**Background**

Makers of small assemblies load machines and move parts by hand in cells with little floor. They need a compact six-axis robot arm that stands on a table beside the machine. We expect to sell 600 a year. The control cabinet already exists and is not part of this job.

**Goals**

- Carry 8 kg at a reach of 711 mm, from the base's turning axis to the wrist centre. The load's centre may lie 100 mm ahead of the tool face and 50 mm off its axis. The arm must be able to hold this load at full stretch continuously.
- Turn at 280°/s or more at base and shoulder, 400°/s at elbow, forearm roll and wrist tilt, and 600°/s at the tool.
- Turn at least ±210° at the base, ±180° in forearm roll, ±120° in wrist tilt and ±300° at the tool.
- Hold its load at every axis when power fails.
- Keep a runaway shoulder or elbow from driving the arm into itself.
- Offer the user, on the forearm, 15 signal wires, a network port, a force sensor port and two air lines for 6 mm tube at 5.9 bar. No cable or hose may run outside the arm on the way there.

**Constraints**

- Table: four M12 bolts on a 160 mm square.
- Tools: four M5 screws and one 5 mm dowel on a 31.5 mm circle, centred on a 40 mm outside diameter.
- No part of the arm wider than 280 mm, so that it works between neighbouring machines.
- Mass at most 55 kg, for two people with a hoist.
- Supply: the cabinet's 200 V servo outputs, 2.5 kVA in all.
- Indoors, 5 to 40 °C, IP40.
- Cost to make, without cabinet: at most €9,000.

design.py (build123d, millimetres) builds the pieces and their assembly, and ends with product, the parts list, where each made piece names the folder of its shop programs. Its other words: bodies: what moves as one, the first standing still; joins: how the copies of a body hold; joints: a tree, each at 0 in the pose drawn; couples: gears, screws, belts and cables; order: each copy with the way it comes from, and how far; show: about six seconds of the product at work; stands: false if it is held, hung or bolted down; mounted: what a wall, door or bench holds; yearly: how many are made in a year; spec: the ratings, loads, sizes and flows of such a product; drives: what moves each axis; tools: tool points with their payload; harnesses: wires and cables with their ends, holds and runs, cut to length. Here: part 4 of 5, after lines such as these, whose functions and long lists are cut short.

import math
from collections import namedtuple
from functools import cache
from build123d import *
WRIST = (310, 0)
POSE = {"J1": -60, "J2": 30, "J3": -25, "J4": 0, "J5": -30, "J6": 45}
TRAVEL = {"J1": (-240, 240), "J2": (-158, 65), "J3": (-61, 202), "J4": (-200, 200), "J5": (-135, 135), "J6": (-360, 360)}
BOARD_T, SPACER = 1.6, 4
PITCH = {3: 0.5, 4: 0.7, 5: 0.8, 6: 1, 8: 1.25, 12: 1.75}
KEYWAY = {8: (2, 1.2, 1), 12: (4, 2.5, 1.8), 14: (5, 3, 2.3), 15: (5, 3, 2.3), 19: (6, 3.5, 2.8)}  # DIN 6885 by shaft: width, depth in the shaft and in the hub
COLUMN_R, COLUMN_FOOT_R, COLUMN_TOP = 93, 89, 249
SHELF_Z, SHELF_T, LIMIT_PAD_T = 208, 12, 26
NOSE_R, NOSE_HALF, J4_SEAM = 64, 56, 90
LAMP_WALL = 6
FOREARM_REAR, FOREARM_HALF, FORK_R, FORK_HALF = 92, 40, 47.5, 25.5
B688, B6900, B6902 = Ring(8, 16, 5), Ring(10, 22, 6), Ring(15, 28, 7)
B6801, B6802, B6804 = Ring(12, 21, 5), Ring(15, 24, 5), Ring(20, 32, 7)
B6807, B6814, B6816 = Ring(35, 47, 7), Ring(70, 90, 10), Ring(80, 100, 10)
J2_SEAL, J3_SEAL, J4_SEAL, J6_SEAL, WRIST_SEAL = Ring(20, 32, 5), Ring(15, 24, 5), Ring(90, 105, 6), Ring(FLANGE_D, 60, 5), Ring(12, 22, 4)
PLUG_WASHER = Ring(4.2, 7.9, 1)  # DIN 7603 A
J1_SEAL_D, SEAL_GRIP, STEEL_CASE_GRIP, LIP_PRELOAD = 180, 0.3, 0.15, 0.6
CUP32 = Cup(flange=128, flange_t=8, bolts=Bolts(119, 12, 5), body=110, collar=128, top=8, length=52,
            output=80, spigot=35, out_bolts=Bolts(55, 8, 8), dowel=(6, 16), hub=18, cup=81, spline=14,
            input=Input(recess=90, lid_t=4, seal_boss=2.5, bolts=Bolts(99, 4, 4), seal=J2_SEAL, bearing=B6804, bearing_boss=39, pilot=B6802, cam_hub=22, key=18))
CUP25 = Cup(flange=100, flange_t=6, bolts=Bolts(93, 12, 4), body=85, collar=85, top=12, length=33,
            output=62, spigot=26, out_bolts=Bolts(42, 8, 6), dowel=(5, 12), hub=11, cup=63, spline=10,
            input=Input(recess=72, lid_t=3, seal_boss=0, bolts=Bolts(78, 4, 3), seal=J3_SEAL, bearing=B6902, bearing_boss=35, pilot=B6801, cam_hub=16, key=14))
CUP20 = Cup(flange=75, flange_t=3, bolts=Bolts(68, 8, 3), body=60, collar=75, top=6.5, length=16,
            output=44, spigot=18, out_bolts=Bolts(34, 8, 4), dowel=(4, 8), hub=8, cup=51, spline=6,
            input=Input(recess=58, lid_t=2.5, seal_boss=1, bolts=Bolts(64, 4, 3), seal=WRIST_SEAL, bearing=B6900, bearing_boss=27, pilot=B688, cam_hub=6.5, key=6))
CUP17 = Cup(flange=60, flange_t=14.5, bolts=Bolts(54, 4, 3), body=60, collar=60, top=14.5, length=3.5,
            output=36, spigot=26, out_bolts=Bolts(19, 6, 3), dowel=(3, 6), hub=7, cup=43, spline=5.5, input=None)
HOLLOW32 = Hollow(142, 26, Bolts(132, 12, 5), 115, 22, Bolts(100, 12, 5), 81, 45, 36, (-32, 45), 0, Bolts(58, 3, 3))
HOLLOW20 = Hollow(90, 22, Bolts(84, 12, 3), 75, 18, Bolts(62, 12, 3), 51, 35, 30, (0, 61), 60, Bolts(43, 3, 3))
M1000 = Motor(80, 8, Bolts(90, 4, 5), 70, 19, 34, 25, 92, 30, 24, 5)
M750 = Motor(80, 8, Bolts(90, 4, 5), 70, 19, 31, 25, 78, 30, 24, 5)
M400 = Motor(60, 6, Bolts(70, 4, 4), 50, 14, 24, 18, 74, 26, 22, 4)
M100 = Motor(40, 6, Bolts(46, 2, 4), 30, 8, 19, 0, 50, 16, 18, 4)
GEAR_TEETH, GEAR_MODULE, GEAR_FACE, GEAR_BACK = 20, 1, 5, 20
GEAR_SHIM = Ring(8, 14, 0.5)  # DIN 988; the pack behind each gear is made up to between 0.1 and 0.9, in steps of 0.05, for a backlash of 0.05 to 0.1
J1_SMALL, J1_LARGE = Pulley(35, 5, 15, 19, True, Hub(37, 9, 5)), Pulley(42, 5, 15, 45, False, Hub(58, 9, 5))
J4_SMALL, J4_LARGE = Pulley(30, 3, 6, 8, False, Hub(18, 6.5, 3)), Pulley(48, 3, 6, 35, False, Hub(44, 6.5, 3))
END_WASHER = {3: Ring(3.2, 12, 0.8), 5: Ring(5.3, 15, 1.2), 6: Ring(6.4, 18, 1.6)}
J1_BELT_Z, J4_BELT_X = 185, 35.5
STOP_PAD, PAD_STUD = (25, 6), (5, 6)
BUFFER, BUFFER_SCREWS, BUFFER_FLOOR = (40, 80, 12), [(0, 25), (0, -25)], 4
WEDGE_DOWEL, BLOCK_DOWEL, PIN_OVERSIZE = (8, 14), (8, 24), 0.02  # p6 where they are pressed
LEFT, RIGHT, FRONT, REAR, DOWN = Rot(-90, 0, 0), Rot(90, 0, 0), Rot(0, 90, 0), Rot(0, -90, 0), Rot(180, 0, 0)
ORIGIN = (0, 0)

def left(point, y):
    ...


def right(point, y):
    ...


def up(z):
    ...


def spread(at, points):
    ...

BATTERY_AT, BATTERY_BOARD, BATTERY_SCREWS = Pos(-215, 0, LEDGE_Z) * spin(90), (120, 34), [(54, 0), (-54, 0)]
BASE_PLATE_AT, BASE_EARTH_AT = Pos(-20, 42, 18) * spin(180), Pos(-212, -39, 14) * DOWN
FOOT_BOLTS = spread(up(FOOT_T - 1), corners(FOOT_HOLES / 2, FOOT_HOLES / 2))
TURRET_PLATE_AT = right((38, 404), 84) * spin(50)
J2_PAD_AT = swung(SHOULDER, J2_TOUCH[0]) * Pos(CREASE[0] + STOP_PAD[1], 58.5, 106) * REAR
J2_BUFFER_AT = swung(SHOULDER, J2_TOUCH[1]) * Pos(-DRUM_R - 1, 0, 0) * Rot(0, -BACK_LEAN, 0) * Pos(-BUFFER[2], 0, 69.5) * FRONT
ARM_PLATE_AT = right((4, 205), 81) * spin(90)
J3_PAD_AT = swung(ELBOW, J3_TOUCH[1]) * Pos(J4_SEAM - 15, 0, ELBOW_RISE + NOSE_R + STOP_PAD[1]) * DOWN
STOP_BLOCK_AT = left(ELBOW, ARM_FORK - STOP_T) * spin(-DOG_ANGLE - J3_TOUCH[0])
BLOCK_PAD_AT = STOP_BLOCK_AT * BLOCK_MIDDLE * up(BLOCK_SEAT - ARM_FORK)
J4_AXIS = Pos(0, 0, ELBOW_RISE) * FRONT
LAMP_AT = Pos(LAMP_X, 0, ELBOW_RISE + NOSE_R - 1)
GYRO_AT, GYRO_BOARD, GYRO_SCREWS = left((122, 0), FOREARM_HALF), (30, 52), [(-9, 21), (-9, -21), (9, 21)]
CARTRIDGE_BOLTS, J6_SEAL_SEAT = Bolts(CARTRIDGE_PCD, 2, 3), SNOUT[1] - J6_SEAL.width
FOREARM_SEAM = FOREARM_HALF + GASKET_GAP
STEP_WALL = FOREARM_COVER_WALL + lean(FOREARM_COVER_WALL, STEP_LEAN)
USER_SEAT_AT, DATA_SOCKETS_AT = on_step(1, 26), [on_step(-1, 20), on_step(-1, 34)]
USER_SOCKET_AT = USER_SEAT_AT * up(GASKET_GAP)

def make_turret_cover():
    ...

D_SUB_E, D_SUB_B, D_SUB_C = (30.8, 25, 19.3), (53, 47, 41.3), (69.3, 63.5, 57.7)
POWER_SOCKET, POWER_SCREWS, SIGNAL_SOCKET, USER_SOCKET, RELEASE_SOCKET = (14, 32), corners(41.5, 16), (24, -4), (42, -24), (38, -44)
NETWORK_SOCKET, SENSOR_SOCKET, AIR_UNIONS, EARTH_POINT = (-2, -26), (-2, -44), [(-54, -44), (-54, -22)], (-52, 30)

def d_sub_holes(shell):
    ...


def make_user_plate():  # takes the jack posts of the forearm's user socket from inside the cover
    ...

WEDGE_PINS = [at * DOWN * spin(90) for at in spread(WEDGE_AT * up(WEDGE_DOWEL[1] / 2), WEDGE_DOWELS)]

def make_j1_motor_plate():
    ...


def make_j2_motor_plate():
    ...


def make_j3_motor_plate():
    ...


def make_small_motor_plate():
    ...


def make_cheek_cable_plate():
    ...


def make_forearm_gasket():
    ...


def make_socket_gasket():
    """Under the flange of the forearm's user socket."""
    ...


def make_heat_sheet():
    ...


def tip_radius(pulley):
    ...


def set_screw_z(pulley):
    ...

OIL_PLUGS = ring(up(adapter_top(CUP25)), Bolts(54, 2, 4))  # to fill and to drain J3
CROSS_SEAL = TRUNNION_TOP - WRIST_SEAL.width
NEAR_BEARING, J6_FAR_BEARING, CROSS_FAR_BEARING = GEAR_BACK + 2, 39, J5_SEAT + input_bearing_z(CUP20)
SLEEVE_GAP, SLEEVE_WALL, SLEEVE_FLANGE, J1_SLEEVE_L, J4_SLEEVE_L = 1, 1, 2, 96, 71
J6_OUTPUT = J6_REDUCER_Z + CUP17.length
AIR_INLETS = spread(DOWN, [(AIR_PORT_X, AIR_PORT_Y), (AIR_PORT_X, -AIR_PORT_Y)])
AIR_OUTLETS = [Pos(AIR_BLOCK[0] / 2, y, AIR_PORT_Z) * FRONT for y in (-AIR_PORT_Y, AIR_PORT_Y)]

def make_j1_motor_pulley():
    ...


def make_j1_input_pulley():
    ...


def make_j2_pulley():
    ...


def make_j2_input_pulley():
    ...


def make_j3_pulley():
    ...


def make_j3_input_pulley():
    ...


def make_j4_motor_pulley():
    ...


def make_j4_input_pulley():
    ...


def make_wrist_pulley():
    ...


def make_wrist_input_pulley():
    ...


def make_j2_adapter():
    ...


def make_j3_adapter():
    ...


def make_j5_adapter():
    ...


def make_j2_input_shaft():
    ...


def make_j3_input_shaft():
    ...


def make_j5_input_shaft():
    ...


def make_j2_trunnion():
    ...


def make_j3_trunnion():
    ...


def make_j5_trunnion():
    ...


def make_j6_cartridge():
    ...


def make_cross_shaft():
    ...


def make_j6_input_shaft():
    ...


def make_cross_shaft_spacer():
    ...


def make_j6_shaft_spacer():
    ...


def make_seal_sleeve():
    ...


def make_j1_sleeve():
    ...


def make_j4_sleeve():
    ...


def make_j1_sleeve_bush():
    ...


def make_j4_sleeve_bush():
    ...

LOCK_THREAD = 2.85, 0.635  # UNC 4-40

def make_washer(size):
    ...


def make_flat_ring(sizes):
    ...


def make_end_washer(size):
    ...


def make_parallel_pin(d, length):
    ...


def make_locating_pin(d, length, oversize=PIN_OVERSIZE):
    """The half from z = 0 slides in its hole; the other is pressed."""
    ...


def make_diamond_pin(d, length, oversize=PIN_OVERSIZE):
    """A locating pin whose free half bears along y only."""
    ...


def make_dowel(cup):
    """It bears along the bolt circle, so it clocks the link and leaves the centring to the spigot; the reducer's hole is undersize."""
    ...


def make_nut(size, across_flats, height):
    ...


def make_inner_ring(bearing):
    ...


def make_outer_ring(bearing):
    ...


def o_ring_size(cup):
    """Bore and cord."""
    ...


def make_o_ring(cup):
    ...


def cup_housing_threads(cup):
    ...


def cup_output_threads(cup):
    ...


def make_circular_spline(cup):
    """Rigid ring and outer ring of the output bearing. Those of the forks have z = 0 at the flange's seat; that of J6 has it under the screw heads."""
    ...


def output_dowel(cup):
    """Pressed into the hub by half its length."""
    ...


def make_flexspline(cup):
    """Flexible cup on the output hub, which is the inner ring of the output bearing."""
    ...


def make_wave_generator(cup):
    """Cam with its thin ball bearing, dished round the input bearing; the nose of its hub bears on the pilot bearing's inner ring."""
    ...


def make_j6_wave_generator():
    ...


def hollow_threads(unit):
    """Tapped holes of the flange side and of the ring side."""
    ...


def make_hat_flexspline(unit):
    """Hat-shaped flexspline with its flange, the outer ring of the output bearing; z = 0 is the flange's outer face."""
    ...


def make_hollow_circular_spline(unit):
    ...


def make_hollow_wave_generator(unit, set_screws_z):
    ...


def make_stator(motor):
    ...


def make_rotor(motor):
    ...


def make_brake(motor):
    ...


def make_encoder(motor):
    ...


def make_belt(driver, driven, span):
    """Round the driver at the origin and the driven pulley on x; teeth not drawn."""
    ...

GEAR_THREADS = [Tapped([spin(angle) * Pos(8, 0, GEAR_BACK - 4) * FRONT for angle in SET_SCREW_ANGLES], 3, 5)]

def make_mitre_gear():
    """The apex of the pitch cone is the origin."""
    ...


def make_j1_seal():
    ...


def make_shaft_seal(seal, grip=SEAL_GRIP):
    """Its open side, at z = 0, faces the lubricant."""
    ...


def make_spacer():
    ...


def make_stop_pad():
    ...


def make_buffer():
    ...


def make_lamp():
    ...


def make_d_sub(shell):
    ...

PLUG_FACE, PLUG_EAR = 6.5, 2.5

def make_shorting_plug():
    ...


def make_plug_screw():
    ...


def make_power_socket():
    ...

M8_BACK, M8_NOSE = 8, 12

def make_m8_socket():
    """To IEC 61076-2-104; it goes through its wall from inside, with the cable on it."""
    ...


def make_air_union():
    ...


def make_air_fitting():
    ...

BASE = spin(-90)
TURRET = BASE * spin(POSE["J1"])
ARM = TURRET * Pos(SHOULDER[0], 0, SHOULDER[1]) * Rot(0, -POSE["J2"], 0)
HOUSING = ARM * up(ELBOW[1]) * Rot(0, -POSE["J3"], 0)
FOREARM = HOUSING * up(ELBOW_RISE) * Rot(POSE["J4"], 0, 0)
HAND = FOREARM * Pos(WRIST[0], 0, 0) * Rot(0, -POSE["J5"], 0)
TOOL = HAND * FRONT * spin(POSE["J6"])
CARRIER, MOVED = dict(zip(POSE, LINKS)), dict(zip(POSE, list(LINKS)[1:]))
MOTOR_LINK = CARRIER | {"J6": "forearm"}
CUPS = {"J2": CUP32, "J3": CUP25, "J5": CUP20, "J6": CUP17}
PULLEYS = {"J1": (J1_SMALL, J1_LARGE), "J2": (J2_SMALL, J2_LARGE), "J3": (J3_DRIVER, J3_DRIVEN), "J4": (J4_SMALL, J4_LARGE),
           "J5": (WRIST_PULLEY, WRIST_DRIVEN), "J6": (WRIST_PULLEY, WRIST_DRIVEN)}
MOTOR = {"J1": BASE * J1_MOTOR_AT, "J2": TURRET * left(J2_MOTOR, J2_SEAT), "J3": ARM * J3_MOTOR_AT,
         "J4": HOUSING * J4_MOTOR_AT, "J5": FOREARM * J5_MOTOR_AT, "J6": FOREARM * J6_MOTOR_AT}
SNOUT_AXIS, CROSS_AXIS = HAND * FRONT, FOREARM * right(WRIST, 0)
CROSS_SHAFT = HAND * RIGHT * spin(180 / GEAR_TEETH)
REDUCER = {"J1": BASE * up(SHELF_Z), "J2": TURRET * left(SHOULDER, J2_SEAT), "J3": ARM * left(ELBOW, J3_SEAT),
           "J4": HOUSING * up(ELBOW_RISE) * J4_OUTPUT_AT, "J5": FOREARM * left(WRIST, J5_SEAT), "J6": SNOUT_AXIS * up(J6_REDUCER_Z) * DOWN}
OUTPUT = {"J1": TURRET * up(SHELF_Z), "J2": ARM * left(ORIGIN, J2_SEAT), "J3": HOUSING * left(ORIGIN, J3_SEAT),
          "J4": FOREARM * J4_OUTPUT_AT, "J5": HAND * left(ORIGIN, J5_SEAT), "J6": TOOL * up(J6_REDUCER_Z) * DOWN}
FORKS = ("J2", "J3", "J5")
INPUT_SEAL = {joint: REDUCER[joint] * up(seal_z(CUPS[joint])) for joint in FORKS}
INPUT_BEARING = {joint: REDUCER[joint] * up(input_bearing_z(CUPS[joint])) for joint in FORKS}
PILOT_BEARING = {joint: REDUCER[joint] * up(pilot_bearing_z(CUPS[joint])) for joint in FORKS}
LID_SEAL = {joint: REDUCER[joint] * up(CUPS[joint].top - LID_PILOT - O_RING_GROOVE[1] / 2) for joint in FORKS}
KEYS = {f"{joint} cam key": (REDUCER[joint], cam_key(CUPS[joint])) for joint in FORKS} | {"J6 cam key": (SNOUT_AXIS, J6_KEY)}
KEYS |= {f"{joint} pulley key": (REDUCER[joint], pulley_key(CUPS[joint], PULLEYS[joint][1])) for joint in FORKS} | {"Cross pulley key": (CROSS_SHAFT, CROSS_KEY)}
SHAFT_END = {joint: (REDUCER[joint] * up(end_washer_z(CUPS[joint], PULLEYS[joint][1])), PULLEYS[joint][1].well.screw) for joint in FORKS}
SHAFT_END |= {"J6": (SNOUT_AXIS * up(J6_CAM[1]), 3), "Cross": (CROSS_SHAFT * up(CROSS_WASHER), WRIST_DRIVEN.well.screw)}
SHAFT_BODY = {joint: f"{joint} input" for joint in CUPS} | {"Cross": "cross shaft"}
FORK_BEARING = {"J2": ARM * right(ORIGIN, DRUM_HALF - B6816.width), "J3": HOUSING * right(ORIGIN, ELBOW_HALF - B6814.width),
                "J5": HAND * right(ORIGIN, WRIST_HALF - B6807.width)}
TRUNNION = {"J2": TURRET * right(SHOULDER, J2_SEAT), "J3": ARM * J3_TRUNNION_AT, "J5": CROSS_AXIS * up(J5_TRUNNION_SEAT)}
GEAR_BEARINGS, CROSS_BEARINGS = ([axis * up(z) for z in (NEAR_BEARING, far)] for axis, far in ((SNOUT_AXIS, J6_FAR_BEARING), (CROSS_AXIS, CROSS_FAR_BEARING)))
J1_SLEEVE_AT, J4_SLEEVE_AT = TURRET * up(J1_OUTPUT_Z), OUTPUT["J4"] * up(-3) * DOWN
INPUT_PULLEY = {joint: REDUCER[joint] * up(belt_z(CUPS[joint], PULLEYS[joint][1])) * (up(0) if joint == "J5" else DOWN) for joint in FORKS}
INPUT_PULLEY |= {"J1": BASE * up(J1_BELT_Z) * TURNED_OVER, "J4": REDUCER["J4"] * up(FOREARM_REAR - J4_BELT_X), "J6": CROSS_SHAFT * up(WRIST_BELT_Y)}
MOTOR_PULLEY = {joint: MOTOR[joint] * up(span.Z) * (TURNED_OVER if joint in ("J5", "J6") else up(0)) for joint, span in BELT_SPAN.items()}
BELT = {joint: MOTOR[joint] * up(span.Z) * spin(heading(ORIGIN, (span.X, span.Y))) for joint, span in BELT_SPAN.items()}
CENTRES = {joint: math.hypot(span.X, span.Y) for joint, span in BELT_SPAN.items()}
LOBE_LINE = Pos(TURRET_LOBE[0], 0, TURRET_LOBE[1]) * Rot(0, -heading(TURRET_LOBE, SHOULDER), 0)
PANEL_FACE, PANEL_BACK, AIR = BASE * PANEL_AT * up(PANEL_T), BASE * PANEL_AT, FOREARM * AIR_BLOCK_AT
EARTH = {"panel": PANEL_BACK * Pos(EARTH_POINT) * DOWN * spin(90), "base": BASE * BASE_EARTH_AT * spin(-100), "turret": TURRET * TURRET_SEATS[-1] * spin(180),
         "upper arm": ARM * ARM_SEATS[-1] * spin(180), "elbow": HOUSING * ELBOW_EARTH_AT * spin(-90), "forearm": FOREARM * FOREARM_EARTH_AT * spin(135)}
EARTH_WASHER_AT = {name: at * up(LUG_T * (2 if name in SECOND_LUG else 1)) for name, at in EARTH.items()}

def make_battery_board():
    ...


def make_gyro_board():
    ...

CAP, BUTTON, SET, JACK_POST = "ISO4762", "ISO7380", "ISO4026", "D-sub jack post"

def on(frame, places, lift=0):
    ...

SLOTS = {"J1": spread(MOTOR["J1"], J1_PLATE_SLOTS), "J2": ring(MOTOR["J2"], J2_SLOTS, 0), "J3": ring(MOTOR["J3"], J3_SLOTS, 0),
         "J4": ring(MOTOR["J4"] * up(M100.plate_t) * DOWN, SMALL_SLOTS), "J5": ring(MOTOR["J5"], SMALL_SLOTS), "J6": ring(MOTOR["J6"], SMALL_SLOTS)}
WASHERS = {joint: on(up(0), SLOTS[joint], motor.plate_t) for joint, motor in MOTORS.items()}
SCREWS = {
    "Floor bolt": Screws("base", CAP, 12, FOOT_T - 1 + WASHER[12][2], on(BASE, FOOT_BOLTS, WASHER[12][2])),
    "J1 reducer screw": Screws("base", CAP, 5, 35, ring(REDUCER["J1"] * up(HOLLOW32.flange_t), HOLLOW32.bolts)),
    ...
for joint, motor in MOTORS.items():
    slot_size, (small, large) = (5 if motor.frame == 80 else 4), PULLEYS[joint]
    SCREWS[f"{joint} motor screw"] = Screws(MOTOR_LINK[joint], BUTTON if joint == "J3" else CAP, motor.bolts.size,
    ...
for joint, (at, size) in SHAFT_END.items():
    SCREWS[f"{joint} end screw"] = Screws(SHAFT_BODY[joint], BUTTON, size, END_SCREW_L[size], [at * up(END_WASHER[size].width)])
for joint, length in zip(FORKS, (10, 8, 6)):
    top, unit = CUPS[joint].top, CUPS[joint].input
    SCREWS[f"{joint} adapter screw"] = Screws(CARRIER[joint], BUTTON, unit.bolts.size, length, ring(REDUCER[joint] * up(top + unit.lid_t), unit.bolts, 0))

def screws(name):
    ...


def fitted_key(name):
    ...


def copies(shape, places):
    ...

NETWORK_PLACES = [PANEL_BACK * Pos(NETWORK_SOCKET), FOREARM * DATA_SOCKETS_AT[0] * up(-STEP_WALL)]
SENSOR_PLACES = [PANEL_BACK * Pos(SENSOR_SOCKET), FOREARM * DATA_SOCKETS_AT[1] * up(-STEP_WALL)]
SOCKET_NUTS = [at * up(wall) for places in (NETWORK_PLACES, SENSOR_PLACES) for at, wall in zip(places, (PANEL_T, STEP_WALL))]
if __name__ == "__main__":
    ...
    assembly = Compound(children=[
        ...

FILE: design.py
        MOTOR["J1"] * right((0, -4), M1000.frame / 2) * make_heat_sheet(),  # Heat sheet-1
        MOTOR["J1"] * make_j1_motor_plate(),  # J1 motor plate-1
        MOTOR["J2"] * make_j2_motor_plate(),  # J2 motor plate-1
        MOTOR["J3"] * make_j3_motor_plate(),  # J3 motor plate-1
        MOTOR_PULLEY["J1"] * make_j1_motor_pulley(),  # J1 motor pulley-1
        INPUT_PULLEY["J1"] * make_j1_input_pulley(),  # J1 input pulley-1
        MOTOR_PULLEY["J2"] * make_j2_pulley(),  # J2 pulley-1
        INPUT_PULLEY["J2"] * make_j2_input_pulley(),  # J2 input pulley-1
        MOTOR_PULLEY["J3"] * make_j3_pulley(),  # J3 pulley-1
        INPUT_PULLEY["J3"] * make_j3_input_pulley(),  # J3 input pulley-1
        MOTOR_PULLEY["J4"] * make_j4_motor_pulley(),  # J4 motor pulley-1
        INPUT_PULLEY["J4"] * make_j4_input_pulley(),  # J4 input pulley-1
        TRUNNION["J2"] * make_j2_trunnion(),  # J2 trunnion-1
        TRUNNION["J3"] * make_j3_trunnion(),  # J3 trunnion-1
        CROSS_AXIS * make_j5_trunnion(),  # J5 trunnion-1
        SNOUT_AXIS * make_j6_cartridge(),  # J6 cartridge-1
        SNOUT_AXIS * make_j6_input_shaft(),  # J6 input shaft-1
        CROSS_SHAFT * make_cross_shaft(),  # Cross shaft-1
        SNOUT_AXIS * make_j6_shaft_spacer(),  # J6 shaft spacer-1
        CROSS_SHAFT * make_cross_shaft_spacer(),  # Cross shaft spacer-1
        J1_SLEEVE_AT * make_j1_sleeve(),  # J1 sleeve-1
        J4_SLEEVE_AT * make_j4_sleeve(),  # J4 sleeve-1
        J1_SLEEVE_AT * up(-J1_SLEEVE_L) * DOWN * make_j1_sleeve_bush(),  # J1 sleeve bush-1
        J4_SLEEVE_AT * up(-J4_SLEEVE_L) * DOWN * make_j4_sleeve_bush(),  # J4 sleeve bush-1
        BASE * BATTERY_AT * up(SPACER) * make_battery_board(),  # Battery board-1
        FOREARM * GYRO_AT * up(SPACER) * make_gyro_board(),  # Gyro board-1
        *copies(make_turret_cover(), [TURRET, TURRET * LOBE_LINE * DOWN * LOBE_LINE.inverse()]),  # Turret cover
        *copies(make_forearm_gasket(), [FOREARM * right(ORIGIN, y) for y in (-FOREARM_SEAM, FOREARM_HALF)]),  # Forearm gasket
        *copies(make_cheek_cable_plate(), [TURRET * TURRET_PLATE_AT, ARM * ARM_PLATE_AT, BASE * BASE_PLATE_AT]),  # Cheek cable plate
        *copies(make_small_motor_plate(), [MOTOR["J4"], MOTOR["J5"], MOTOR["J6"]]),  # Small motor plate
        *copies(make_wrist_pulley(), [MOTOR_PULLEY["J5"], MOTOR_PULLEY["J6"]]),  # Wrist pulley
        *copies(make_wrist_input_pulley(), [INPUT_PULLEY["J5"], INPUT_PULLEY["J6"]]),  # Wrist input pulley
        *copies(make_seal_sleeve(), [FOREARM * left(WRIST, 0), CROSS_SHAFT]),  # Seal sleeve
        MOTOR["J1"] * make_stator(M1000),  # J1 motor stator-1
        MOTOR["J1"] * make_rotor(M1000),  # J1 motor rotor-1
        MOTOR["J1"] * make_brake(M1000),  # J1 brake-1
        MOTOR["J1"] * make_encoder(M1000),  # J1 encoder-1
        BELT["J1"] * make_belt(*PULLEYS["J1"], CENTRES["J1"]),  # J1 belt-1
        REDUCER["J1"] * make_hat_flexspline(HOLLOW32),  # J1 flexspline-1
        OUTPUT["J1"] * make_hollow_circular_spline(HOLLOW32),  # J1 circular spline-1
        REDUCER["J1"] * make_hollow_wave_generator(HOLLOW32, J1_BELT_Z - SHELF_Z - set_screw_z(J1_LARGE)),  # J1 wave generator-1
        MOTOR["J2"] * make_stator(M750),  # J2 motor stator-1
        MOTOR["J2"] * make_rotor(M750),  # J2 motor rotor-1
        MOTOR["J2"] * make_brake(M750),  # J2 brake-1
        MOTOR["J2"] * make_encoder(M750),  # J2 encoder-1
        BELT["J2"] * make_belt(*PULLEYS["J2"], CENTRES["J2"]),  # J2 belt-1
        REDUCER["J2"] * make_circular_spline(CUP32),  # J2 circular spline-1
        OUTPUT["J2"] * make_flexspline(CUP32),  # J2 flexspline-1
        REDUCER["J2"] * make_wave_generator(CUP32),  # J2 wave generator-1
        OUTPUT["J2"] * output_dowel(CUP32) * make_dowel(CUP32),  # J2 dowel-1
        fitted_key("J2 cam key"),  # J2 cam key-1
        fitted_key("J2 pulley key"),  # J2 pulley key-1
        SHAFT_END["J2"][0] * make_end_washer(SHAFT_END["J2"][1]),  # J2 end washer-1
        INPUT_SEAL["J2"] * make_shaft_seal(J2_SEAL),  # J2 input seal-1
        REDUCER["J2"] * make_j2_adapter(),  # J2 adapter-1
        REDUCER["J2"] * make_j2_input_shaft(),  # J2 input shaft-1
        LID_SEAL["J2"] * make_o_ring(CUP32),  # J2 O-ring-1
        INPUT_BEARING["J2"] * make_inner_ring(CUP32.input.bearing),  # J2 input bearing inner ring-1
        INPUT_BEARING["J2"] * make_outer_ring(CUP32.input.bearing),  # J2 input bearing outer ring-1
        PILOT_BEARING["J2"] * make_inner_ring(CUP32.input.pilot),  # J2 pilot bearing inner ring-1
        PILOT_BEARING["J2"] * make_outer_ring(CUP32.input.pilot),  # J2 pilot bearing outer ring-1
        FORK_BEARING["J2"] * make_inner_ring(B6816),  # J2 fork bearing inner ring-1
        FORK_BEARING["J2"] * make_outer_ring(B6816),  # J2 fork bearing outer ring-1
        MOTOR["J3"] * make_stator(M400),  # J3 motor stator-1
        MOTOR["J3"] * make_rotor(M400),  # J3 motor rotor-1
        MOTOR["J3"] * make_brake(M400),  # J3 brake-1
        MOTOR["J3"] * make_encoder(M400),  # J3 encoder-1
        BELT["J3"] * make_belt(*PULLEYS["J3"], CENTRES["J3"]),  # J3 belt-1
        REDUCER["J3"] * make_circular_spline(CUP25),  # J3 circular spline-1
        OUTPUT["J3"] * make_flexspline(CUP25),  # J3 flexspline-1
        REDUCER["J3"] * make_wave_generator(CUP25),  # J3 wave generator-1
        OUTPUT["J3"] * output_dowel(CUP25) * make_dowel(CUP25),  # J3 dowel-1
        fitted_key("J3 cam key"),  # J3 cam key-1
        fitted_key("J3 pulley key"),  # J3 pulley key-1
        SHAFT_END["J3"][0] * make_end_washer(SHAFT_END["J3"][1]),  # J3 end washer-1
        INPUT_SEAL["J3"] * make_shaft_seal(J3_SEAL),  # J3 input seal-1
        REDUCER["J3"] * make_j3_adapter(),  # J3 adapter-1
        REDUCER["J3"] * make_j3_input_shaft(),  # J3 input shaft-1
        LID_SEAL["J3"] * make_o_ring(CUP25),  # J3 O-ring-1
        INPUT_BEARING["J3"] * make_inner_ring(CUP25.input.bearing),  # J3 input bearing inner ring-1
        INPUT_BEARING["J3"] * make_outer_ring(CUP25.input.bearing),  # J3 input bearing outer ring-1
        PILOT_BEARING["J3"] * make_inner_ring(CUP25.input.pilot),  # J3 pilot bearing inner ring-1
        PILOT_BEARING["J3"] * make_outer_ring(CUP25.input.pilot),  # J3 pilot bearing outer ring-1
        FORK_BEARING["J3"] * make_inner_ring(B6814),  # J3 fork bearing inner ring-1
        FORK_BEARING["J3"] * make_outer_ring(B6814),  # J3 fork bearing outer ring-1
        MOTOR["J4"] * make_stator(M100),  # J4 motor stator-1
        MOTOR["J4"] * make_rotor(M100),  # J4 motor rotor-1
        MOTOR["J4"] * make_brake(M100),  # J4 brake-1
        MOTOR["J4"] * make_encoder(M100),  # J4 encoder-1
        BELT["J4"] * make_belt(*PULLEYS["J4"], CENTRES["J4"]),  # J4 belt-1
        OUTPUT["J4"] * make_hat_flexspline(HOLLOW20),  # J4 flexspline-1
        REDUCER["J4"] * make_hollow_circular_spline(HOLLOW20),  # J4 circular spline-1
        REDUCER["J4"] * make_hollow_wave_generator(HOLLOW20, FOREARM_REAR - J4_BELT_X + set_screw_z(J4_LARGE)),  # J4 wave generator-1
        MOTOR["J5"] * make_stator(M100),  # J5 motor stator-1
        MOTOR["J5"] * make_rotor(M100),  # J5 motor rotor-1
        MOTOR["J5"] * make_brake(M100),  # J5 brake-1
        MOTOR["J5"] * make_encoder(M100),  # J5 encoder-1
        BELT["J5"] * make_belt(*PULLEYS["J5"], CENTRES["J5"]),  # J5 belt-1
        REDUCER["J5"] * make_circular_spline(CUP20),  # J5 circular spline-1
        OUTPUT["J5"] * make_flexspline(CUP20),  # J5 flexspline-1
        REDUCER["J5"] * make_wave_generator(CUP20),  # J5 wave generator-1
        OUTPUT["J5"] * output_dowel(CUP20) * make_dowel(CUP20),  # J5 dowel-1
        fitted_key("J5 cam key"),  # J5 cam key-1
        fitted_key("J5 pulley key"),  # J5 pulley key-1
        SHAFT_END["J5"][0] * make_end_washer(SHAFT_END["J5"][1]),  # J5 end washer-1
        REDUCER["J5"] * make_j5_adapter(),  # J5 adapter-1
        REDUCER["J5"] * make_j5_input_shaft(),  # J5 input shaft-1
        LID_SEAL["J5"] * make_o_ring(CUP20),  # J5 O-ring-1
        INPUT_BEARING["J5"] * make_inner_ring(CUP20.input.bearing),  # J5 input bearing inner ring-1
        INPUT_BEARING["J5"] * make_outer_ring(CUP20.input.bearing),  # J5 input bearing outer ring-1
        PILOT_BEARING["J5"] * make_inner_ring(CUP20.input.pilot),  # J5 pilot bearing inner ring-1
        PILOT_BEARING["J5"] * make_outer_ring(CUP20.input.pilot),  # J5 pilot bearing outer ring-1
        FORK_BEARING["J5"] * make_inner_ring(B6807),  # J5 fork bearing inner ring-1
        FORK_BEARING["J5"] * make_outer_ring(B6807),  # J5 fork bearing outer ring-1
        MOTOR["J6"] * make_stator(M100),  # J6 motor stator-1
        MOTOR["J6"] * make_rotor(M100),  # J6 motor rotor-1
        MOTOR["J6"] * make_brake(M100),  # J6 brake-1
        MOTOR["J6"] * make_encoder(M100),  # J6 encoder-1
        BELT["J6"] * make_belt(*PULLEYS["J6"], CENTRES["J6"]),  # J6 belt-1
        REDUCER["J6"] * make_circular_spline(CUP17),  # J6 circular spline-1
        OUTPUT["J6"] * make_flexspline(CUP17),  # J6 flexspline-1
        SNOUT_AXIS * make_j6_wave_generator(),  # J6 wave generator-1
        OUTPUT["J6"] * output_dowel(CUP17) * make_dowel(CUP17),  # J6 dowel-1
        fitted_key("J6 cam key"),  # J6 cam key-1
        SHAFT_END["J6"][0] * make_end_washer(SHAFT_END["J6"][1]),  # J6 end washer-1
        fitted_key("Cross pulley key"),  # Cross pulley key-1
        SHAFT_END["Cross"][0] * make_end_washer(SHAFT_END["Cross"][1]),  # Cross end washer-1
        *copies(make_shaft_seal(WRIST_SEAL), [INPUT_SEAL["J5"], CROSS_AXIS * up(CROSS_SEAL)]),  # Wrist input seal
        *copies(make_inner_ring(B688), GEAR_BEARINGS),  # Gear bearing inner ring
        *copies(make_outer_ring(B688), GEAR_BEARINGS),  # Gear bearing outer ring
        *copies(make_inner_ring(B6900), CROSS_BEARINGS),  # Cross shaft bearing inner ring
        *copies(make_outer_ring(B6900), CROSS_BEARINGS),  # Cross shaft bearing outer ring
        *copies(make_mitre_gear(), [SNOUT_AXIS, CROSS_SHAFT]),  # Mitre gear
        *copies(make_flat_ring(GEAR_SHIM), [SNOUT_AXIS * up(GEAR_BACK), CROSS_SHAFT * up(GEAR_BACK)]),  # Gear shim
        *copies(make_flat_ring(PLUG_WASHER), on(REDUCER["J3"], OIL_PLUGS)),  # Oil plug washer
        TURRET * WEDGE_PINS[0] * make_locating_pin(*WEDGE_DOWEL),  # Stop wedge dowel-1
        TURRET * WEDGE_PINS[1] * make_diamond_pin(*WEDGE_DOWEL),  # Stop wedge diamond pin-1
        ARM * BLOCK_PAD_AT * DOWN * make_parallel_pin(*BLOCK_DOWEL),  # Stop block dowel-1
        BASE * up(COLUMN_TOP - 4) * make_j1_seal(),  # J1 seal-1
        HOUSING * J4_AXIS * up(J4_SEAM - 5) * make_shaft_seal(J4_SEAL),  # J4 seal-1
        SNOUT_AXIS * up(J6_SEAL_SEAT) * make_shaft_seal(J6_SEAL, STEEL_CASE_GRIP),  # J6 seal-1
        *copies(make_spacer(), spread(BASE * BATTERY_AT, BATTERY_SCREWS)),  # Battery spacer
        *copies(make_spacer(), spread(FOREARM * GYRO_AT, GYRO_SCREWS)),  # Gyro spacer
        *copies(make_stop_pad(), [TURRET * J2_PAD_AT, ARM * J3_PAD_AT]),  # Stop pad
        TURRET * J2_BUFFER_AT * make_buffer(),  # Stop buffer-1
        HOUSING * LAMP_AT * make_lamp(),  # Lamp-1
        HOUSING * LAMP_AT * up(-LAMP_WALL) * DOWN * make_nut(12, 14, 2.5),  # Lamp nut-1
        PANEL_FACE * Pos(POWER_SOCKET) * make_power_socket(),  # Power socket-1
        PANEL_FACE * Pos(SIGNAL_SOCKET) * make_d_sub(D_SUB_C),  # Signal socket-1
        PANEL_FACE * Pos(RELEASE_SOCKET) * make_d_sub(D_SUB_B),  # Release socket-1
        PANEL_FACE * Pos(RELEASE_SOCKET) * make_shorting_plug(),  # Shorting plug-1
        *copies(make_plug_screw(), spread(PANEL_FACE * Pos(*RELEASE_SOCKET, PLUG_FACE + PLUG_EAR), d_sub_holes(D_SUB_B))),  # Shorting plug screw
        *copies(make_d_sub(D_SUB_E), [PANEL_FACE * Pos(USER_SOCKET), FOREARM * USER_SOCKET_AT]),  # User socket
        *copies(make_m8_socket(), NETWORK_PLACES),  # Network socket
        *copies(make_m8_socket(), SENSOR_PLACES),  # Sensor socket
        *copies(make_nut(8, 10, 3), SOCKET_NUTS),  # Socket nut
        FOREARM * USER_SEAT_AT * up(-STEP_WALL) * DOWN * make_user_plate(),  # User plate-1
        FOREARM * USER_SEAT_AT * make_socket_gasket(),  # Socket gasket-1
        *copies(make_air_union(), spread(PANEL_FACE, AIR_UNIONS)),  # Air union
        *copies(make_nut(14, 17, 4), [at * DOWN for at in spread(PANEL_BACK, AIR_UNIONS)]),  # Union nut
        *copies(make_air_fitting(), on(AIR, AIR_INLETS + AIR_OUTLETS)),  # Air fitting
        *copies(make_washer(5), WASHERS["J1"]),  # J1 plate washer
        *copies(make_washer(5), WASHERS["J2"]),  # J2 plate washer
        *copies(make_washer(4), WASHERS["J3"]),  # J3 plate washer
        *copies(make_washer(4), WASHERS["J4"]),  # J4 plate washer
        *copies(make_washer(4), WASHERS["J5"]),  # J5 plate washer
        *copies(make_washer(4), WASHERS["J6"]),  # J6 plate washer
        *copies(make_washer(4), EARTH_WASHER_AT.values()),  # Earth lock washer
        *copies(make_washer(12), on(BASE, FOOT_BOLTS)),  # Floor washer
        *screws("Floor bolt"),  # Floor bolt
        *screws("J1 reducer screw"),  # J1 reducer screw
        *screws("J1 output screw"),  # J1 output screw
        *screws("J1 sleeve screw"),  # J1 sleeve screw
        *screws("J2 reducer screw"),  # J2 reducer screw
        *screws("J2 output screw"),  # J2 output screw
        *screws("J2 trunnion screw"),  # J2 trunnion screw
        *screws("J3 reducer screw"),  # J3 reducer screw
        *screws("J3 output screw"),  # J3 output screw
        *screws("J3 trunnion screw"),  # J3 trunnion screw
        *screws("J4 reducer screw"),  # J4 reducer screw
        *screws("J4 output screw"),  # J4 output screw
        *screws("J4 sleeve screw"),  # J4 sleeve screw
        *screws("J5 reducer screw"),  # J5 reducer screw
        *screws("J5 output screw"),  # J5 output screw
        *screws("J5 trunnion screw"),  # J5 trunnion screw
        *screws("J6 reducer screw"),  # J6 reducer screw
        *screws("J6 output screw"),  # J6 output screw
        *screws("J6 cartridge screw"),  # J6 cartridge screw
        *screws("J6 gear set screw"),  # J6 gear set screw
        *screws("Cross gear set screw"),  # Cross gear set screw
        *screws("Top lid screw"),  # Top lid screw
        *screws("Bottom lid screw"),  # Bottom lid screw
        *screws("Connector plate screw"),  # Connector plate screw
        *screws("Power socket screw"),  # Power socket screw
        *screws("Panel jack post"),  # Panel jack post
        *screws("Panel earth screw"),  # Panel earth screw
        *screws("Base earth screw"),  # Base earth screw
        *screws("Turret earth screw"),  # Turret earth screw
        *screws("Upper arm earth screw"),  # Upper arm earth screw
        *screws("Elbow earth screw"),  # Elbow earth screw
        *screws("Forearm earth screw"),  # Forearm earth screw
        *screws("Stop block screw"),  # Stop block screw
        *screws("Stop dog screw"),  # Stop dog screw
        *screws("Stop dog long screw"),  # Stop dog long screw

        *screws("Stop wedge screw"),  # Stop wedge screw
        *screws("Stop buffer screw"),  # Stop buffer screw
        *screws("Battery board screw"),  # Battery board screw
        *screws("Base cable plate screw"),  # Base cable plate screw
        *screws("Turret lid screw"),  # Turret lid screw
        *screws("Turret cable plate screw"),  # Turret cable plate screw
        *screws("Turret cover screw"),  # Turret cover screw
        *screws("J2 stop bolt"),  # J2 stop bolt
        *screws("Arm cable plate screw"),  # Arm cable plate screw
        *screws("Arm cover screw"),  # Arm cover screw
        *screws("Elbow cable plate screw"),  # Elbow cable plate screw
        *screws("Elbow cover screw"),  # Elbow cover screw
        *screws("Stop strip screw"),  # Stop strip screw
        *screws("Elbow blanking screw"),  # Elbow blanking screw
        *screws("Elbow drum screw"),  # Elbow drum screw
        *screws("Forearm cable plate screw"),  # Forearm cable plate screw
        *screws("Forearm cover screw"),  # Forearm cover screw
        *screws("Gyro board screw"),  # Gyro board screw
        *screws("Forearm blanking screw"),  # Forearm blanking screw
        *screws("Air block screw"),  # Air block screw
        *screws("User jack post"),  # User jack post
        *screws("Grease plug"),  # Grease plug
        *screws("Wrist blanking screw"),  # Wrist blanking screw
        *screws("J1 motor screw"),  # J1 motor screw
        *screws("J1 plate screw"),  # J1 plate screw
        *screws("J1 motor set screw"),  # J1 motor set screw
        *screws("J1 input set screw"),  # J1 input set screw
        *screws("J2 motor screw"),  # J2 motor screw
        *screws("J2 plate screw"),  # J2 plate screw
        *screws("J2 motor set screw"),  # J2 motor set screw
        *screws("J3 motor screw"),  # J3 motor screw
        *screws("J3 plate screw"),  # J3 plate screw
        *screws("J3 motor set screw"),  # J3 motor set screw
        *screws("J4 motor screw"),  # J4 motor screw
        *screws("J4 plate screw"),  # J4 plate screw
        *screws("J4 motor set screw"),  # J4 motor set screw
        *screws("J4 input set screw"),  # J4 input set screw
        *screws("J5 motor screw"),  # J5 motor screw
        *screws("J5 plate screw"),  # J5 plate screw
        *screws("J5 motor set screw"),  # J5 motor set screw
        *screws("J6 motor screw"),  # J6 motor screw
        *screws("J6 plate screw"),  # J6 plate screw
        *screws("J6 motor set screw"),  # J6 motor set screw
        *screws("J2 end screw"),  # J2 end screw
        *screws("J2 adapter screw"),  # J2 adapter screw
        *screws("J3 end screw"),  # J3 end screw
        *screws("J3 adapter screw"),  # J3 adapter screw
        *screws("J3 oil plug"),  # J3 oil plug
        *screws("J5 adapter screw"),  # J5 adapter screw
        *screws("J5 end screw"),  # J5 end screw
        *screws("J6 end screw"),  # J6 end screw
        *screws("Cross end screw"),  # Cross end screw
    ])


# ==== The product
def point(at, *offset):
    return [round(v, 3) for v in (at * Pos(*offset) if offset else at).position]


def way(at, *direction):
    return [round(v, 6) for v in ((at * Pos(*(direction or (0, 0, 1)))).position - at.position).normalized()]


def each(name, count=None):
    return [f"{name}-{k + 1}" for k in range(count or len(SCREWS[name].places))]


def of(joint, *names):
    return [f"{joint} {name}-1" for name in names]


def made(material, finish, *names):
    return {name: {"folder": name.lower().replace(" ", "_"), "material": material, "finish": finish} for name in names}


def bought(name, finish, material, grams, threads=()):
    return {"bought": name, "finish": finish, "material": material, "grams": grams, **({"threads": list(threads)} if threads else {})}


def thread(male, d, pitch, start, end):
    return [{"male": male, "d": d, "pitch": pitch, "from": [0, 0, start], "to": [0, 0, end]}]


def tapped(holes):
    return [{"male": False, "d": hole.d, "pitch": PITCH[hole.d], "from": point(at), "to": point(at, 0, 0, -hole.depth)} for hole in holes for at in hole.places]


WHITE, FLANGE_GREY = "#e2e2e7", "#6a6660"
PIECES = {
    **made("aluminium A356", f"{WHITE} paint", "Base", "Turret", "Upper arm", "Elbow housing", "Forearm", "Wrist housing"),  # in temper T6
    **made("ABS", f"{WHITE} plastic", "Turret cover", "Left arm cover", "Right arm cover", "Elbow cover", "Left forearm cover", "Right forearm cover"),
    **made("steel DC01", f"{WHITE} paint", "Top lid", "Bottom lid", "Turret lid"),
    **made("mild steel S235", f"{WHITE} paint", "Connector plate", "Stop strip", "Stop block"),
    **made("alloy steel 42CrMo4", f"{WHITE} paint", "Stop dog"),  # quenched and tempered as sold
    **made("aluminium 7075-T6", f"{WHITE} paint", "Stop wedge"),
    **made("rubber", "white rubber", "Stop cushion"),  # urethane, 90 Shore A
    **made("mild steel S235", "zinc steel", "Cheek cable plate", "Elbow cable plate", "Forearm cable plate", "User plate"),
    **made("mild steel S235", "zinc steel", "J1 motor plate", "J2 motor plate", "J3 motor plate", "Small motor plate"),
    **made("aluminium 7075-T6", "aluminium", "J1 motor pulley", "J1 input pulley", "J2 pulley", "J2 input pulley", "J3 pulley", "J3 input pulley",
           "J4 motor pulley", "J4 input pulley", "Wrist pulley", "Wrist input pulley"),
    **made("aluminium 6061-T6", "aluminium", "J2 adapter", "J3 adapter", "J5 adapter", "J2 trunnion", "J3 trunnion", "J5 trunnion", "J6 cartridge",
           "J6 shaft spacer", "Cross shaft spacer"),
    **made("aluminium 6061-T6", "#808082 anodised aluminium", "Air block"),
    **made("steel C45", "steel", "J2 input shaft", "J3 input shaft", "J5 input shaft", "J6 input shaft", "Cross shaft", "Seal sleeve"),
    **made("steel C45", f"{FLANGE_GREY} steel", "Tool flange"),
    **made("aluminium 6061-T6", "dark grey anodised aluminium", "J1 sleeve", "J4 sleeve"),
    **made("acetal (POM)", "white plastic", "J1 sleeve bush", "J4 sleeve bush"),
    **made("rubber NBR", "black rubber", "Forearm gasket"),
    **made("silicone", "#b9b93c rubber", "Socket gasket"),
    **made("silicone", "grey rubber", "Heat sheet"),
    **made("FR4", "green", "Battery board", "Gyro board"),
    "Mitre gear": bought("hardened mitre bevel gear, module 1, 20 teeth, bore 8", "steel", "steel C45", 16, tapped(GEAR_THREADS)),
    "Gear shim": bought("shim rings DIN 988 {}x{}, a pack of {} chosen at assembly".format(*GEAR_SHIM), "steel", "steel DC01", 0.4),
    "Oil plug washer": bought("copper sealing washer DIN 7603 A 4x8x1", "copper", "copper", 0.3),
    **{name: bought(f"hardened {kind} pin {d}x{length}, shank p6", "steel", "bearing steel 100Cr6", round(d**2 * length / 165, 1))
       for name, kind, (d, length) in (("Stop wedge dowel", "round locating", WEDGE_DOWEL), ("Stop wedge diamond pin", "diamond locating", WEDGE_DOWEL),
                                       ("Stop block dowel", "dowel", BLOCK_DOWEL))},
    "J1 seal": bought("axial lip seal 166x180x8 NBR", "black rubber", "rubber NBR", 35),
    **{name: bought("radial shaft seal {}x{}x{} NBR".format(*seal), "black rubber", "rubber NBR", grams)
       for name, seal, grams in (("J2 input seal", J2_SEAL, 4), ("J3 input seal", J3_SEAL, 3), ("J4 seal", J4_SEAL, 15), ("Wrist input seal", WRIST_SEAL, 2))},
    "J6 seal": bought("radial shaft seal {}x{}x{} NBR with steel case".format(*J6_SEAL), f"{FLANGE_GREY} steel", "rubber NBR", 20),
    **{name: bought("parallel key DIN 6885 A {0}x{0}x{1}".format(KEYWAY[key.d][0], key.length), "steel", "steel C45", round(KEYWAY[key.d][0]**2 * key.length / 135, 1))
       for name, (_, key) in KEYS.items()},
    **{f"{joint} end washer": bought("large washer {}x{}x{}".format(*END_WASHER[size]), "zinc steel", "mild steel S235", round(size**2 / 14, 1))
       for joint, (_, size) in SHAFT_END.items()},
    **{f"{joint} dowel": bought("hardened diamond locating pin {}x{}".format(*cup.dowel), "steel", "bearing steel 100Cr6", round(cup.dowel[0]**2 * cup.dowel[1] / 190, 1))
       for joint, cup in CUPS.items()},
    "Stop pad": bought("urethane bumper {}x{}, 90 Shore A, with M{} stud".format(*STOP_PAD, *PAD_STUD), "white plastic", "TPU", 7,
                       thread(True, PAD_STUD[0], PITCH[PAD_STUD[0]], 0, -PAD_STUD[1])),
    "Stop buffer": bought("urethane bumper {}x{}x{}, 90 Shore A, with two counterbored steel bushes".format(*BUFFER), "white plastic", "TPU", 46),
    "Lamp": bought("LED panel lamp M12x0.75, orange, 24 V 0.5 W, with JST PH 2 socket", "#f0581e plastic", "PC", 5, thread(True, 12, 0.75, 0, -10)),
    "Lamp nut": bought("panel nut M12x0.75", "nickel", "brass C360", 1.2, thread(False, 12, 0.75, 2.5, 0)),
    "Power socket": bought("heavy-duty bulkhead connector size 10B, 42 crimp contacts and PE, 250 V 10 A", "grey paint", "aluminium A380", 190),
    "Signal socket": bought("D-sub 37 panel socket", "zinc steel", "steel DC01", 16),
    "Release socket": bought("D-sub 25 panel socket, female", "zinc steel", "steel DC01", 12),
    "Shorting plug": bought("D-sub 25 shorting plug, male, pins 1 to 12 bridged to pins 14 to 25", "dark grey plastic", "ABS", 20),
    "Shorting plug screw": bought("D-sub locking screw UNC 4-40 x 6", "nickel", "brass C360", 0.6, thread(True, *LOCK_THREAD, 0, -6)),
    "User socket": bought("D-sub HD 15 panel socket", "black plastic", "PBT-GF30", 8),
    "Network socket": bought("M8 rear-mounted panel socket, 8 poles, screened", "nickel", "brass C360", 7, thread(True, 8, 1, 0, M8_NOSE)),
    "Sensor socket": bought("M8 rear-mounted panel socket, 6 poles, screened", "nickel", "brass C360", 7, thread(True, 8, 1, 0, M8_NOSE)),
    "Socket nut": bought("panel nut M8x1", "nickel", "brass C360", 0.9, thread(False, 8, 1, 3, 0)),
    "Earth lock washer": bought("serrated lock washer M4", "zinc steel", "spring steel", 0.3),
    "Floor washer": {"bought": "ISO7089 M12"},
    "Air union": bought("bulkhead push-in union for 6 mm tube, M14x1", "nickel", "brass C360", 24, thread(True, 14, 1, 0, -16)),
    "Union nut": bought("panel nut M14x1", "nickel", "brass C360", 3, thread(False, 14, 1, 4, 0)),
    "Air fitting": bought("push-in fitting for 6 mm tube, M5 with sealing washer", "nickel", "brass C360", 5, thread(True, 5, 0.8, 0, -4)),
    **{name: {"bought": f"{s.standard} M{s.size}x{s.length}"} for name, s in SCREWS.items()},
    **{name: bought(f"{JACK_POST}, UNC 4-40 inside, stud M3x{s.length}", "nickel", "brass C360", 1,
                    thread(True, 3, PITCH[3], 0, -s.length) + thread(False, *LOCK_THREAD, 5.5, 1))
       for name, s in SCREWS.items() if s.standard == JACK_POST},
    "Floor bolt": bought("cap screw M12, class 12.9, drawn down to the mounting face", "steel", "alloy steel 42CrMo4", 38,
                         thread(True, 12, PITCH[12], 0, -SCREWS["Floor bolt"].length)),
}

# Motor watts, N m and grams; reducer size, ratio, type and grams; rated and peak N m and degrees a second at the joint.
# The stock gear sets allow (average N m, peak N m, input rpm): J1 and J2 217, 395, 4800; J3 113, 178, 7500 in oil; J6 18, 23, 7300.
# The special ones are ordered and type-tested for J4 35, 58, 6500 and J5 30, 46, 6500: a fifth and a tenth under the stock size 20.
# At full speed their inputs turn at 4470, 4430, 6000, 3750, 6000 and 6000 rpm.
Rating = namedtuple("Rating", "watts torque motor_grams size ratio kind reducer_grams rated peak speed")
RATINGS = {"J1": Rating(1000, 3.18, 3300, 32, 80, "greased high-torque hollow shaft", 3100, 150, 300, 331),
           "J2": Rating(750, 2.39, 2900, 32, 80, "greased high-torque cup", 3200, 170, 330, 332),
           "J3": Rating(400, 1.27, 1600, 25, 80, "oil-filled high-torque cup", 1500, 72, 137, 450),
           "J4": Rating(100, 0.32, 560, 20, 50, f"special gear set made to order with bore {HOLLOW20.bore}, greased hollow shaft", 1250, 17.9, 50, 450),
           "J5": Rating(100, 0.32, 560, 20, 80, "special gear set made to order with its rigid teeth cut in the housing, greased short cup", 440, 18, 43, 450),
           "J6": Rating(100, 0.32, 560, 17, 50, "greased short cup", 300, 11, 18, 720)}
BODIES = {
    "base": ["Base-1"],
    "turret": ["Turret-1", *each("Turret cover", 2), "Turret lid-1", "Cheek cable plate-1", "J1 sleeve-1", "J1 sleeve bush-1", "Stop pad-1", "Stop wedge-1",
               *of("Stop wedge", "dowel", "diamond pin"), "Stop buffer-1"],
    "upper arm": ["Upper arm-1", "Left arm cover-1", "Right arm cover-1", "Cheek cable plate-2", "Stop pad-2", "Stop block-1", "Stop block dowel-1", "Stop cushion-1",
                  *each("Oil plug washer", 2)],
    "elbow": ["Elbow housing-1", "Elbow cover-1", "Elbow cable plate-1", "Stop strip-1", "Stop dog-1", "Lamp-1", "Lamp nut-1", "J4 seal-1"],
    "forearm": ["Forearm-1", "Left forearm cover-1", "Right forearm cover-1", *each("Forearm gasket", 2), "Forearm cable plate-1", "J4 sleeve-1",
                "J4 sleeve bush-1", "Air block-1", *each("Air fitting", 4), "Wrist input seal-2",
                "Gyro board-1", *each("Gyro spacer", 3), "User socket-2", "User plate-1", "Socket gasket-1", "Network socket-2", "Sensor socket-2",
                "Socket nut-2", "Socket nut-4"],
    "wrist": ["Wrist housing-1", "J6 cartridge-1", "J6 seal-1"],
    "flange": ["Tool flange-1"],
    "cross shaft": ["Cross shaft-1", "Mitre gear-2", "Gear shim-2", "Cross shaft spacer-1", "Seal sleeve-2"],
    "J5 input": ["Seal sleeve-1"],
    "J6 input": ["J6 input shaft-1", "Mitre gear-1", "Gear shim-1", "J6 shaft spacer-1"],
}
JOINS = [["J1 seal-1", "Base-1", "press"], ["J4 seal-1", "Elbow housing-1", "press"], ["J6 seal-1", "Wrist housing-1", "press"],
         ["Wrist input seal-2", "J5 trunnion-1", "press"], ["Stop cushion-1", "Stop block-1", "glue"],
         ["J1 sleeve bush-1", "J1 sleeve-1", "snap"], ["J4 sleeve bush-1", "J4 sleeve-1", "snap"],
         ["Stop block dowel-1", "Upper arm-1", "press"], *[[dowel, "Turret-1", "press"] for dowel in of("Stop wedge", "dowel", "diamond pin")],
         ["Heat sheet-1", "J1 motor stator-1", "glue"]]  # by its own adhesive face
JOINTS, COUPLES, DRIVES = [], [], []
JOINT_AXIS = {"J1": REDUCER["J1"], "J2": ARM * RIGHT, "J3": HOUSING * RIGHT, "J4": OUTPUT["J4"] * DOWN, "J5": HAND * RIGHT, "J6": TOOL * up(J6_OUTPUT)}
MOTOR_PLATE = dict(zip(POSE, ["J1 motor plate-1", "J2 motor plate-1", "J3 motor plate-1", *each("Small motor plate", 3)]))
WHEELS = {"J1": of("J1", "motor pulley", "input pulley"), "J2": of("J2", "pulley", "input pulley"), "J3": of("J3", "pulley", "input pulley"),
          "J4": of("J4", "motor pulley", "input pulley"), "J5": ["Wrist pulley-1", "Wrist input pulley-1"], "J6": ["Wrist pulley-2", "Wrist input pulley-2"]}
SHAFT_SEAL = {"J2": "J2 input seal-1", "J3": "J3 input seal-1", "J5": "Wrist input seal-1"}
BEARING_NAMES = {B688: "688", B6900: "6900", B6902: "6902", B6801: "6801", B6802: "6802", B6804: "6804", B6807: "6807", B6814: "6814", B6816: "6816"}


def hinge(name, carrier, moved, at, **more):
    JOINTS.append({"name": name, "type": "hinge", "on": carrier, "moves": moved, "at": point(at), "axis": way(at), **more})


def ball_bearing(name, number, bearing, bodies, pressed, seat):
    """bodies: those of the inner and the outer ring. One ring is pressed to its seat, and the other slides."""
    JOINS.append([f"{name} {pressed} ring-{number}", seat, "press"])
    for label, body in zip(("inner", "outer"), bodies):
        piece = f"{name} {label} ring"
        grams = round((bearing.od**2 - bearing.bore**2) * bearing.width / 480)
        stocked = bearing in (B688, B6900, B6902, B6801, B6802, B6804)
        if stocked:
            PIECES[piece] = {"bought": f"BEARING {BEARING_NAMES[bearing]}"}
        else:
            PIECES[piece] = bought("sealed ball bearing {} {}x{}x{}".format(BEARING_NAMES[bearing], *bearing), "steel", "bearing steel 100Cr6", grams)
        BODIES[body].append(f"{piece}-{number}")


# The ranges are the controller's. J2 and J3 meet urethane within a degree further on, J5 its fork; J1, J4 and J6 go more than a turn, and have no fixed stop.
for joint, (low, high) in TRAVEL.items():
    hinge(joint, CARRIER[joint], MOVED[joint], JOINT_AXIS[joint], range=[low - POSE[joint], high - POSE[joint]])
# The cross shaft runs in the forearm's trunnion; its turn is counted from the wrist, on the same axis, as the mitre gears see it
hinge("cross shaft", "wrist", "cross shaft", CROSS_AXIS * up(NEAR_BEARING))
for joint, rating in RATINGS.items():
    carrier, moved, rotor, wave, (small, large) = CARRIER[joint], MOVED[joint], f"{joint} rotor", f"{joint} input", PULLEYS[joint]
    motor = f"AC servo motor {rating.watts} W 200 V, {rating.torque} N m, 6000 rpm, with 24 V brake {rating.torque} N m and absolute encoder"
    reducer = f"strain wave reducer size {rating.size}, ratio {rating.ratio}, {rating.kind} unit with crossed roller bearing"
    for part, finish, share in (("motor stator", "black paint", 0.55), ("motor rotor", "steel", 0.2), ("brake", "dark grey paint", 0.2),
                                ("encoder", "black plastic", 0.05)):
        PIECES[f"{joint} {part}"] = bought(motor, finish, "PBT-GF30" if part == "encoder" else "steel C45", round(rating.motor_grams * share))
    if joint in CUPS:
        threads = cup_output_threads(CUPS[joint]), cup_housing_threads(CUPS[joint]), []
    else:
        threads = *hollow_threads(HOLLOW32 if joint == "J1" else HOLLOW20), []
    for part, holes, share in zip(("flexspline", "circular spline", "wave generator"), threads, (0.25, 0.6, 0.15)):
        PIECES[f"{joint} {part}"] = bought(reducer, "steel", "alloy steel 42CrMo4", round(rating.reducer_grams * share), tapped(holes))
    slant = (tip_radius(large) - tip_radius(small))**2 / CENTRES[joint]
    length = small.pitch * round((2 * CENTRES[joint] + slant) / small.pitch + (small.teeth + large.teeth) / 2)
    PIECES[f"{joint} belt"] = bought(f"toothed belt HTD {length}-{small.pitch}M-{small.belt}, {small.pitch} mm pitch", "black rubber", "rubber CR",
                                     round(length * small.belt * small.pitch / 1300))
    PIECES[f"{joint} plate washer"] = {"bought": f"ISO7089 M{SCREWS[f'{joint} plate screw'].size}"}
    fixed, turning = of(joint, "circular spline", "flexspline")[::-1 if joint == "J1" else 1]
    BODIES[MOTOR_LINK[joint]] += [*of(joint, "motor stator", "brake", "encoder", "belt"), MOTOR_PLATE[joint], *each(f"{joint} plate washer", len(SLOTS[joint]))]
    BODIES[carrier].append(fixed)
    BODIES[moved].append(turning)
    BODIES[rotor] = [f"{joint} motor rotor-1", WHEELS[joint][0]]
    BODIES.setdefault(wave, []).append(f"{joint} wave generator-1")
    belt_driven = "cross shaft" if joint == "J6" else wave
    BODIES[belt_driven].append(WHEELS[joint][1])
    input_axis = REDUCER[joint] if joint in FORKS else JOINT_AXIS[joint]
    hinge(wave, carrier, wave, input_axis)
    hinge(rotor, MOTOR_LINK[joint], rotor, MOTOR[joint])
    # A flexspline turns against its input; at J1 it stands, and the rigid ring turns with the input.
    ratio = rating.ratio + 1 if joint == "J1" else rating.ratio if joint in FORKS else -rating.ratio
    COUPLES.append({"follows": wave, "drive": joint, "ratio": ratio, "between": [f"{joint} wave generator-1", turning], "unit": True})
    if joint == "J6":
        COUPLES.append({"follows": "cross shaft", "drive": wave, "ratio": -1, "between": ["Mitre gear-2", "Mitre gear-1"]})
    COUPLES.append({"follows": rotor, "drive": belt_driven, "between": WHEELS[joint], "belt": f"{joint} belt-1"})
    DRIVES.append({"joint": joint, "by": of(joint, "motor stator", "motor rotor"), "rated": rating.rated, "peak": rating.peak, "speed": rating.speed,
                   "brake": True, **({"with": "J5"} if joint == "J6" else {})})
for joint, fork_bearing in zip(FORKS, (B6816, B6814, B6807)):
    cup, carrier, moved, wave, shaft = CUPS[joint], CARRIER[joint], MOVED[joint], f"{joint} input", f"{joint} input shaft-1"
    PIECES[f"{joint} O-ring"] = {"bought": "ORING {}x{}".format(*o_ring_size(cup))}
    BODIES[carrier] += [*of(joint, "adapter", "O-ring", "trunnion"), SHAFT_SEAL[joint]]
    BODIES[wave].append(shaft)
    JOINS.append([SHAFT_SEAL[joint], f"{joint} adapter-1", "press"])
    ball_bearing(f"{joint} input bearing", 1, cup.input.bearing, (wave, carrier), "inner", shaft)
    ball_bearing(f"{joint} pilot bearing", 1, cup.input.pilot, (wave, moved), "inner", shaft)
    ball_bearing(f"{joint} fork bearing", 1, fork_bearing, (carrier, moved), *(("inner", "J5 trunnion-1") if joint == "J5" else ("outer", BODIES[moved][0])))
for number in (1, 2):
    ball_bearing("Gear bearing", number, B688, ("J6 input", "wrist"), "inner", "J6 input shaft-1")
    ball_bearing("Cross shaft bearing", number, B6900, ("cross shaft", "forearm"), "inner", "Cross shaft-1")
for joint in CUPS:
    BODIES[MOVED[joint]] += of(joint, "dowel")
    JOINS.append([*of(joint, "dowel", "flexspline"), "press"])
for name in (*KEYS, *[f"{joint} end washer" for joint in SHAFT_END]):
    BODIES[SHAFT_BODY[name.split()[0]]].append(f"{name}-1")
for name, screw in SCREWS.items():
    BODIES[screw.body] += each(name)
EARTH_WASHER = dict(zip(EARTH, each("Earth lock washer", len(EARTH))))
for name, washer in EARTH_WASHER.items():
    BODIES[SCREWS[f"{name.capitalize()} earth screw"].body].append(washer)
for name in ("Battery spacer", "Gyro spacer"):
    PIECES[name] = bought("spacer 3.2x6x4", "aluminium", "aluminium 6061-T6", 0.2)


# ==== Order of assembly
def put(names, at, travel=60):
    """The copies come in along the z of the place."""
    return {"put": [names] if isinstance(names, str) else names, "from": way(at), "travel": travel}


def lead_in(name, frame, *moves):
    """Straight moves in a link's frame, from the copy's place outward."""
    return {"put": [name], "path": [point(Pos(-frame.position) * frame, *move) for move in moves]}


def drive_in(*names, well=10):
    steps = {}
    for name in names:
        for copy, at in zip(each(name), SCREWS[name].places):
            steps.setdefault((name, *(round(v, 3) for v in way(at))), put([], at, SCREWS[name].length + well))["put"].append(copy)
    return list(steps.values())


def group(name, first, *steps):
    return {"group": name, "steps": [{"put": [first] if isinstance(first, str) else first}, *steps]}


def rings(name, number=1):
    return [f"{name} inner ring-{number}", f"{name} outer ring-{number}"]


def reducer_unit(joint):
    return of(joint, "circular spline", "flexspline", "wave generator")


def motor_unit(joint):
    at = MOTOR[joint]
    return group(f"{joint} motor", of(joint, "motor stator", "motor rotor", "brake", "encoder"), put(MOTOR_PLATE[joint], at), *drive_in(f"{joint} motor screw"),
                 put(WHEELS[joint][0], at), *drive_in(f"{joint} motor set screw"), *([put("Heat sheet-1", at * RIGHT)] if joint == "J1" else []))


def tension_belt(joint):
    return [{"put": of(joint, "belt"), "in_place": "threaded"}, put(each(f"{joint} plate washer", len(SLOTS[joint])), SLOTS[joint][0], 20),
            *drive_in(f"{joint} plate screw")]


def put_key(name):
    return put(f"{name}-1", KEYS[name][0] * FRONT, 15)


def shaft_end(joint):
    return [put(of(joint, "end washer"), SHAFT_END[joint][0]), *drive_in(f"{joint} end screw", well=30)]


def keyed_pulley(shaft, wheel):
    return [put_key(f"{shaft} pulley key"), put(wheel, SHAFT_END[shaft][0]), *shaft_end(shaft)]


def fork_reducer(joint):
    at = REDUCER[joint]
    return [group(f"{joint} reducer", of(joint, "circular spline", "flexspline"), put(of(joint, "dowel"), at * DOWN, 20)),
            put(f"@{joint} reducer", at, 100), *drive_in(f"{joint} reducer screw", f"{joint} output screw", well=120), put(of(joint, "O-ring"), at),
            group(f"{joint} input", of(joint, "input shaft"), put(rings(f"{joint} input bearing"), at), put_key(f"{joint} cam key"),
                  put(of(joint, "wave generator"), at * DOWN), put(rings(f"{joint} pilot bearing"), at * DOWN), put(of(joint, "adapter"), at),
                  *([put("Seal sleeve-1", at)] if joint == "J5" else []), put(SHAFT_SEAL[joint], at), *keyed_pulley(joint, WHEELS[joint][1])),
            put(f"@{joint} input", at, 100), *drive_in(f"{joint} adapter screw")]


def belt_drive(joint):
    return [motor_unit(joint), put(f"@{joint} motor", MOTOR[joint], 180), *tension_belt(joint)]


def earth(link):
    return [put(EARTH_WASHER[link], EARTH[link], 15), *drive_in(f"{link.capitalize()} earth screw")]


def gear_unit(name, shaft, bearing, housing, at, number, *steps):
    """The second bearing is pressed by its inner ring until that butts on the spacer."""
    return group(SHAFT_BODY[name], shaft, put(rings(bearing), at), put(f"{name} shaft spacer-1", at), put(f"Gear shim-{number}", at * DOWN),
                 put(f"Mitre gear-{number}", at * DOWN), *drive_in(f"{name} gear set screw"), put(housing, at), put(rings(bearing, 2), at), *steps)


ORDER = [
    {"put": ["Base-1"]},
    lead_in("Cheek cable plate-3", BASE, (0, 0, 30), (20, -32, 0), (0, 0, 230)), *drive_in("Base cable plate screw"),
    put("J1 seal-1", BASE),
    group("J1 reducer", reducer_unit("J1"), put("J1 input pulley-1", DOWN), *drive_in("J1 input set screw"), put("J1 sleeve-1", BASE, 110), *drive_in("J1 sleeve screw"),
          put("J1 sleeve bush-1", DOWN, 15)),
    put("@J1 reducer", BASE, 120), *drive_in("J1 reducer screw"),
    put("Turret-1", BASE), *drive_in("J1 output screw"),
    put("Turret lid-1", BASE, 180), *drive_in("Turret lid screw"), put(of("Stop wedge", "dowel", "diamond pin"), BASE), put("Stop wedge-1", BASE, 180), *drive_in("Stop wedge screw", well=25),
    put("Stop buffer-1", TURRET * J2_BUFFER_AT), *drive_in("Stop buffer screw"), put("Stop pad-1", TURRET * J2_PAD_AT),
    put("Cheek cable plate-1", TURRET_RIGHT := TURRET * RIGHT), *drive_in("Turret cable plate screw"),
    group("upper arm", "Upper arm-1", put(rings("J2 fork bearing"), TURRET_RIGHT), put("Stop pad-2", ARM * J3_PAD_AT),
          put("Cheek cable plate-2", TURRET_RIGHT), put("Stop block dowel-1", TURRET * LEFT), put("Stop block-1", TURRET_RIGHT, 30),
          put("Stop cushion-1", ARM * STOP_BLOCK_AT * RIGHT, 10), *drive_in("Arm cable plate screw", "J2 stop bolt", "Stop block screw")),
    put("@upper arm", ARM * Rot(0, 70, 0), 220), *fork_reducer("J2"), put("J2 trunnion-1", TURRET_RIGHT), *drive_in("J2 trunnion screw"), *belt_drive("J2"),
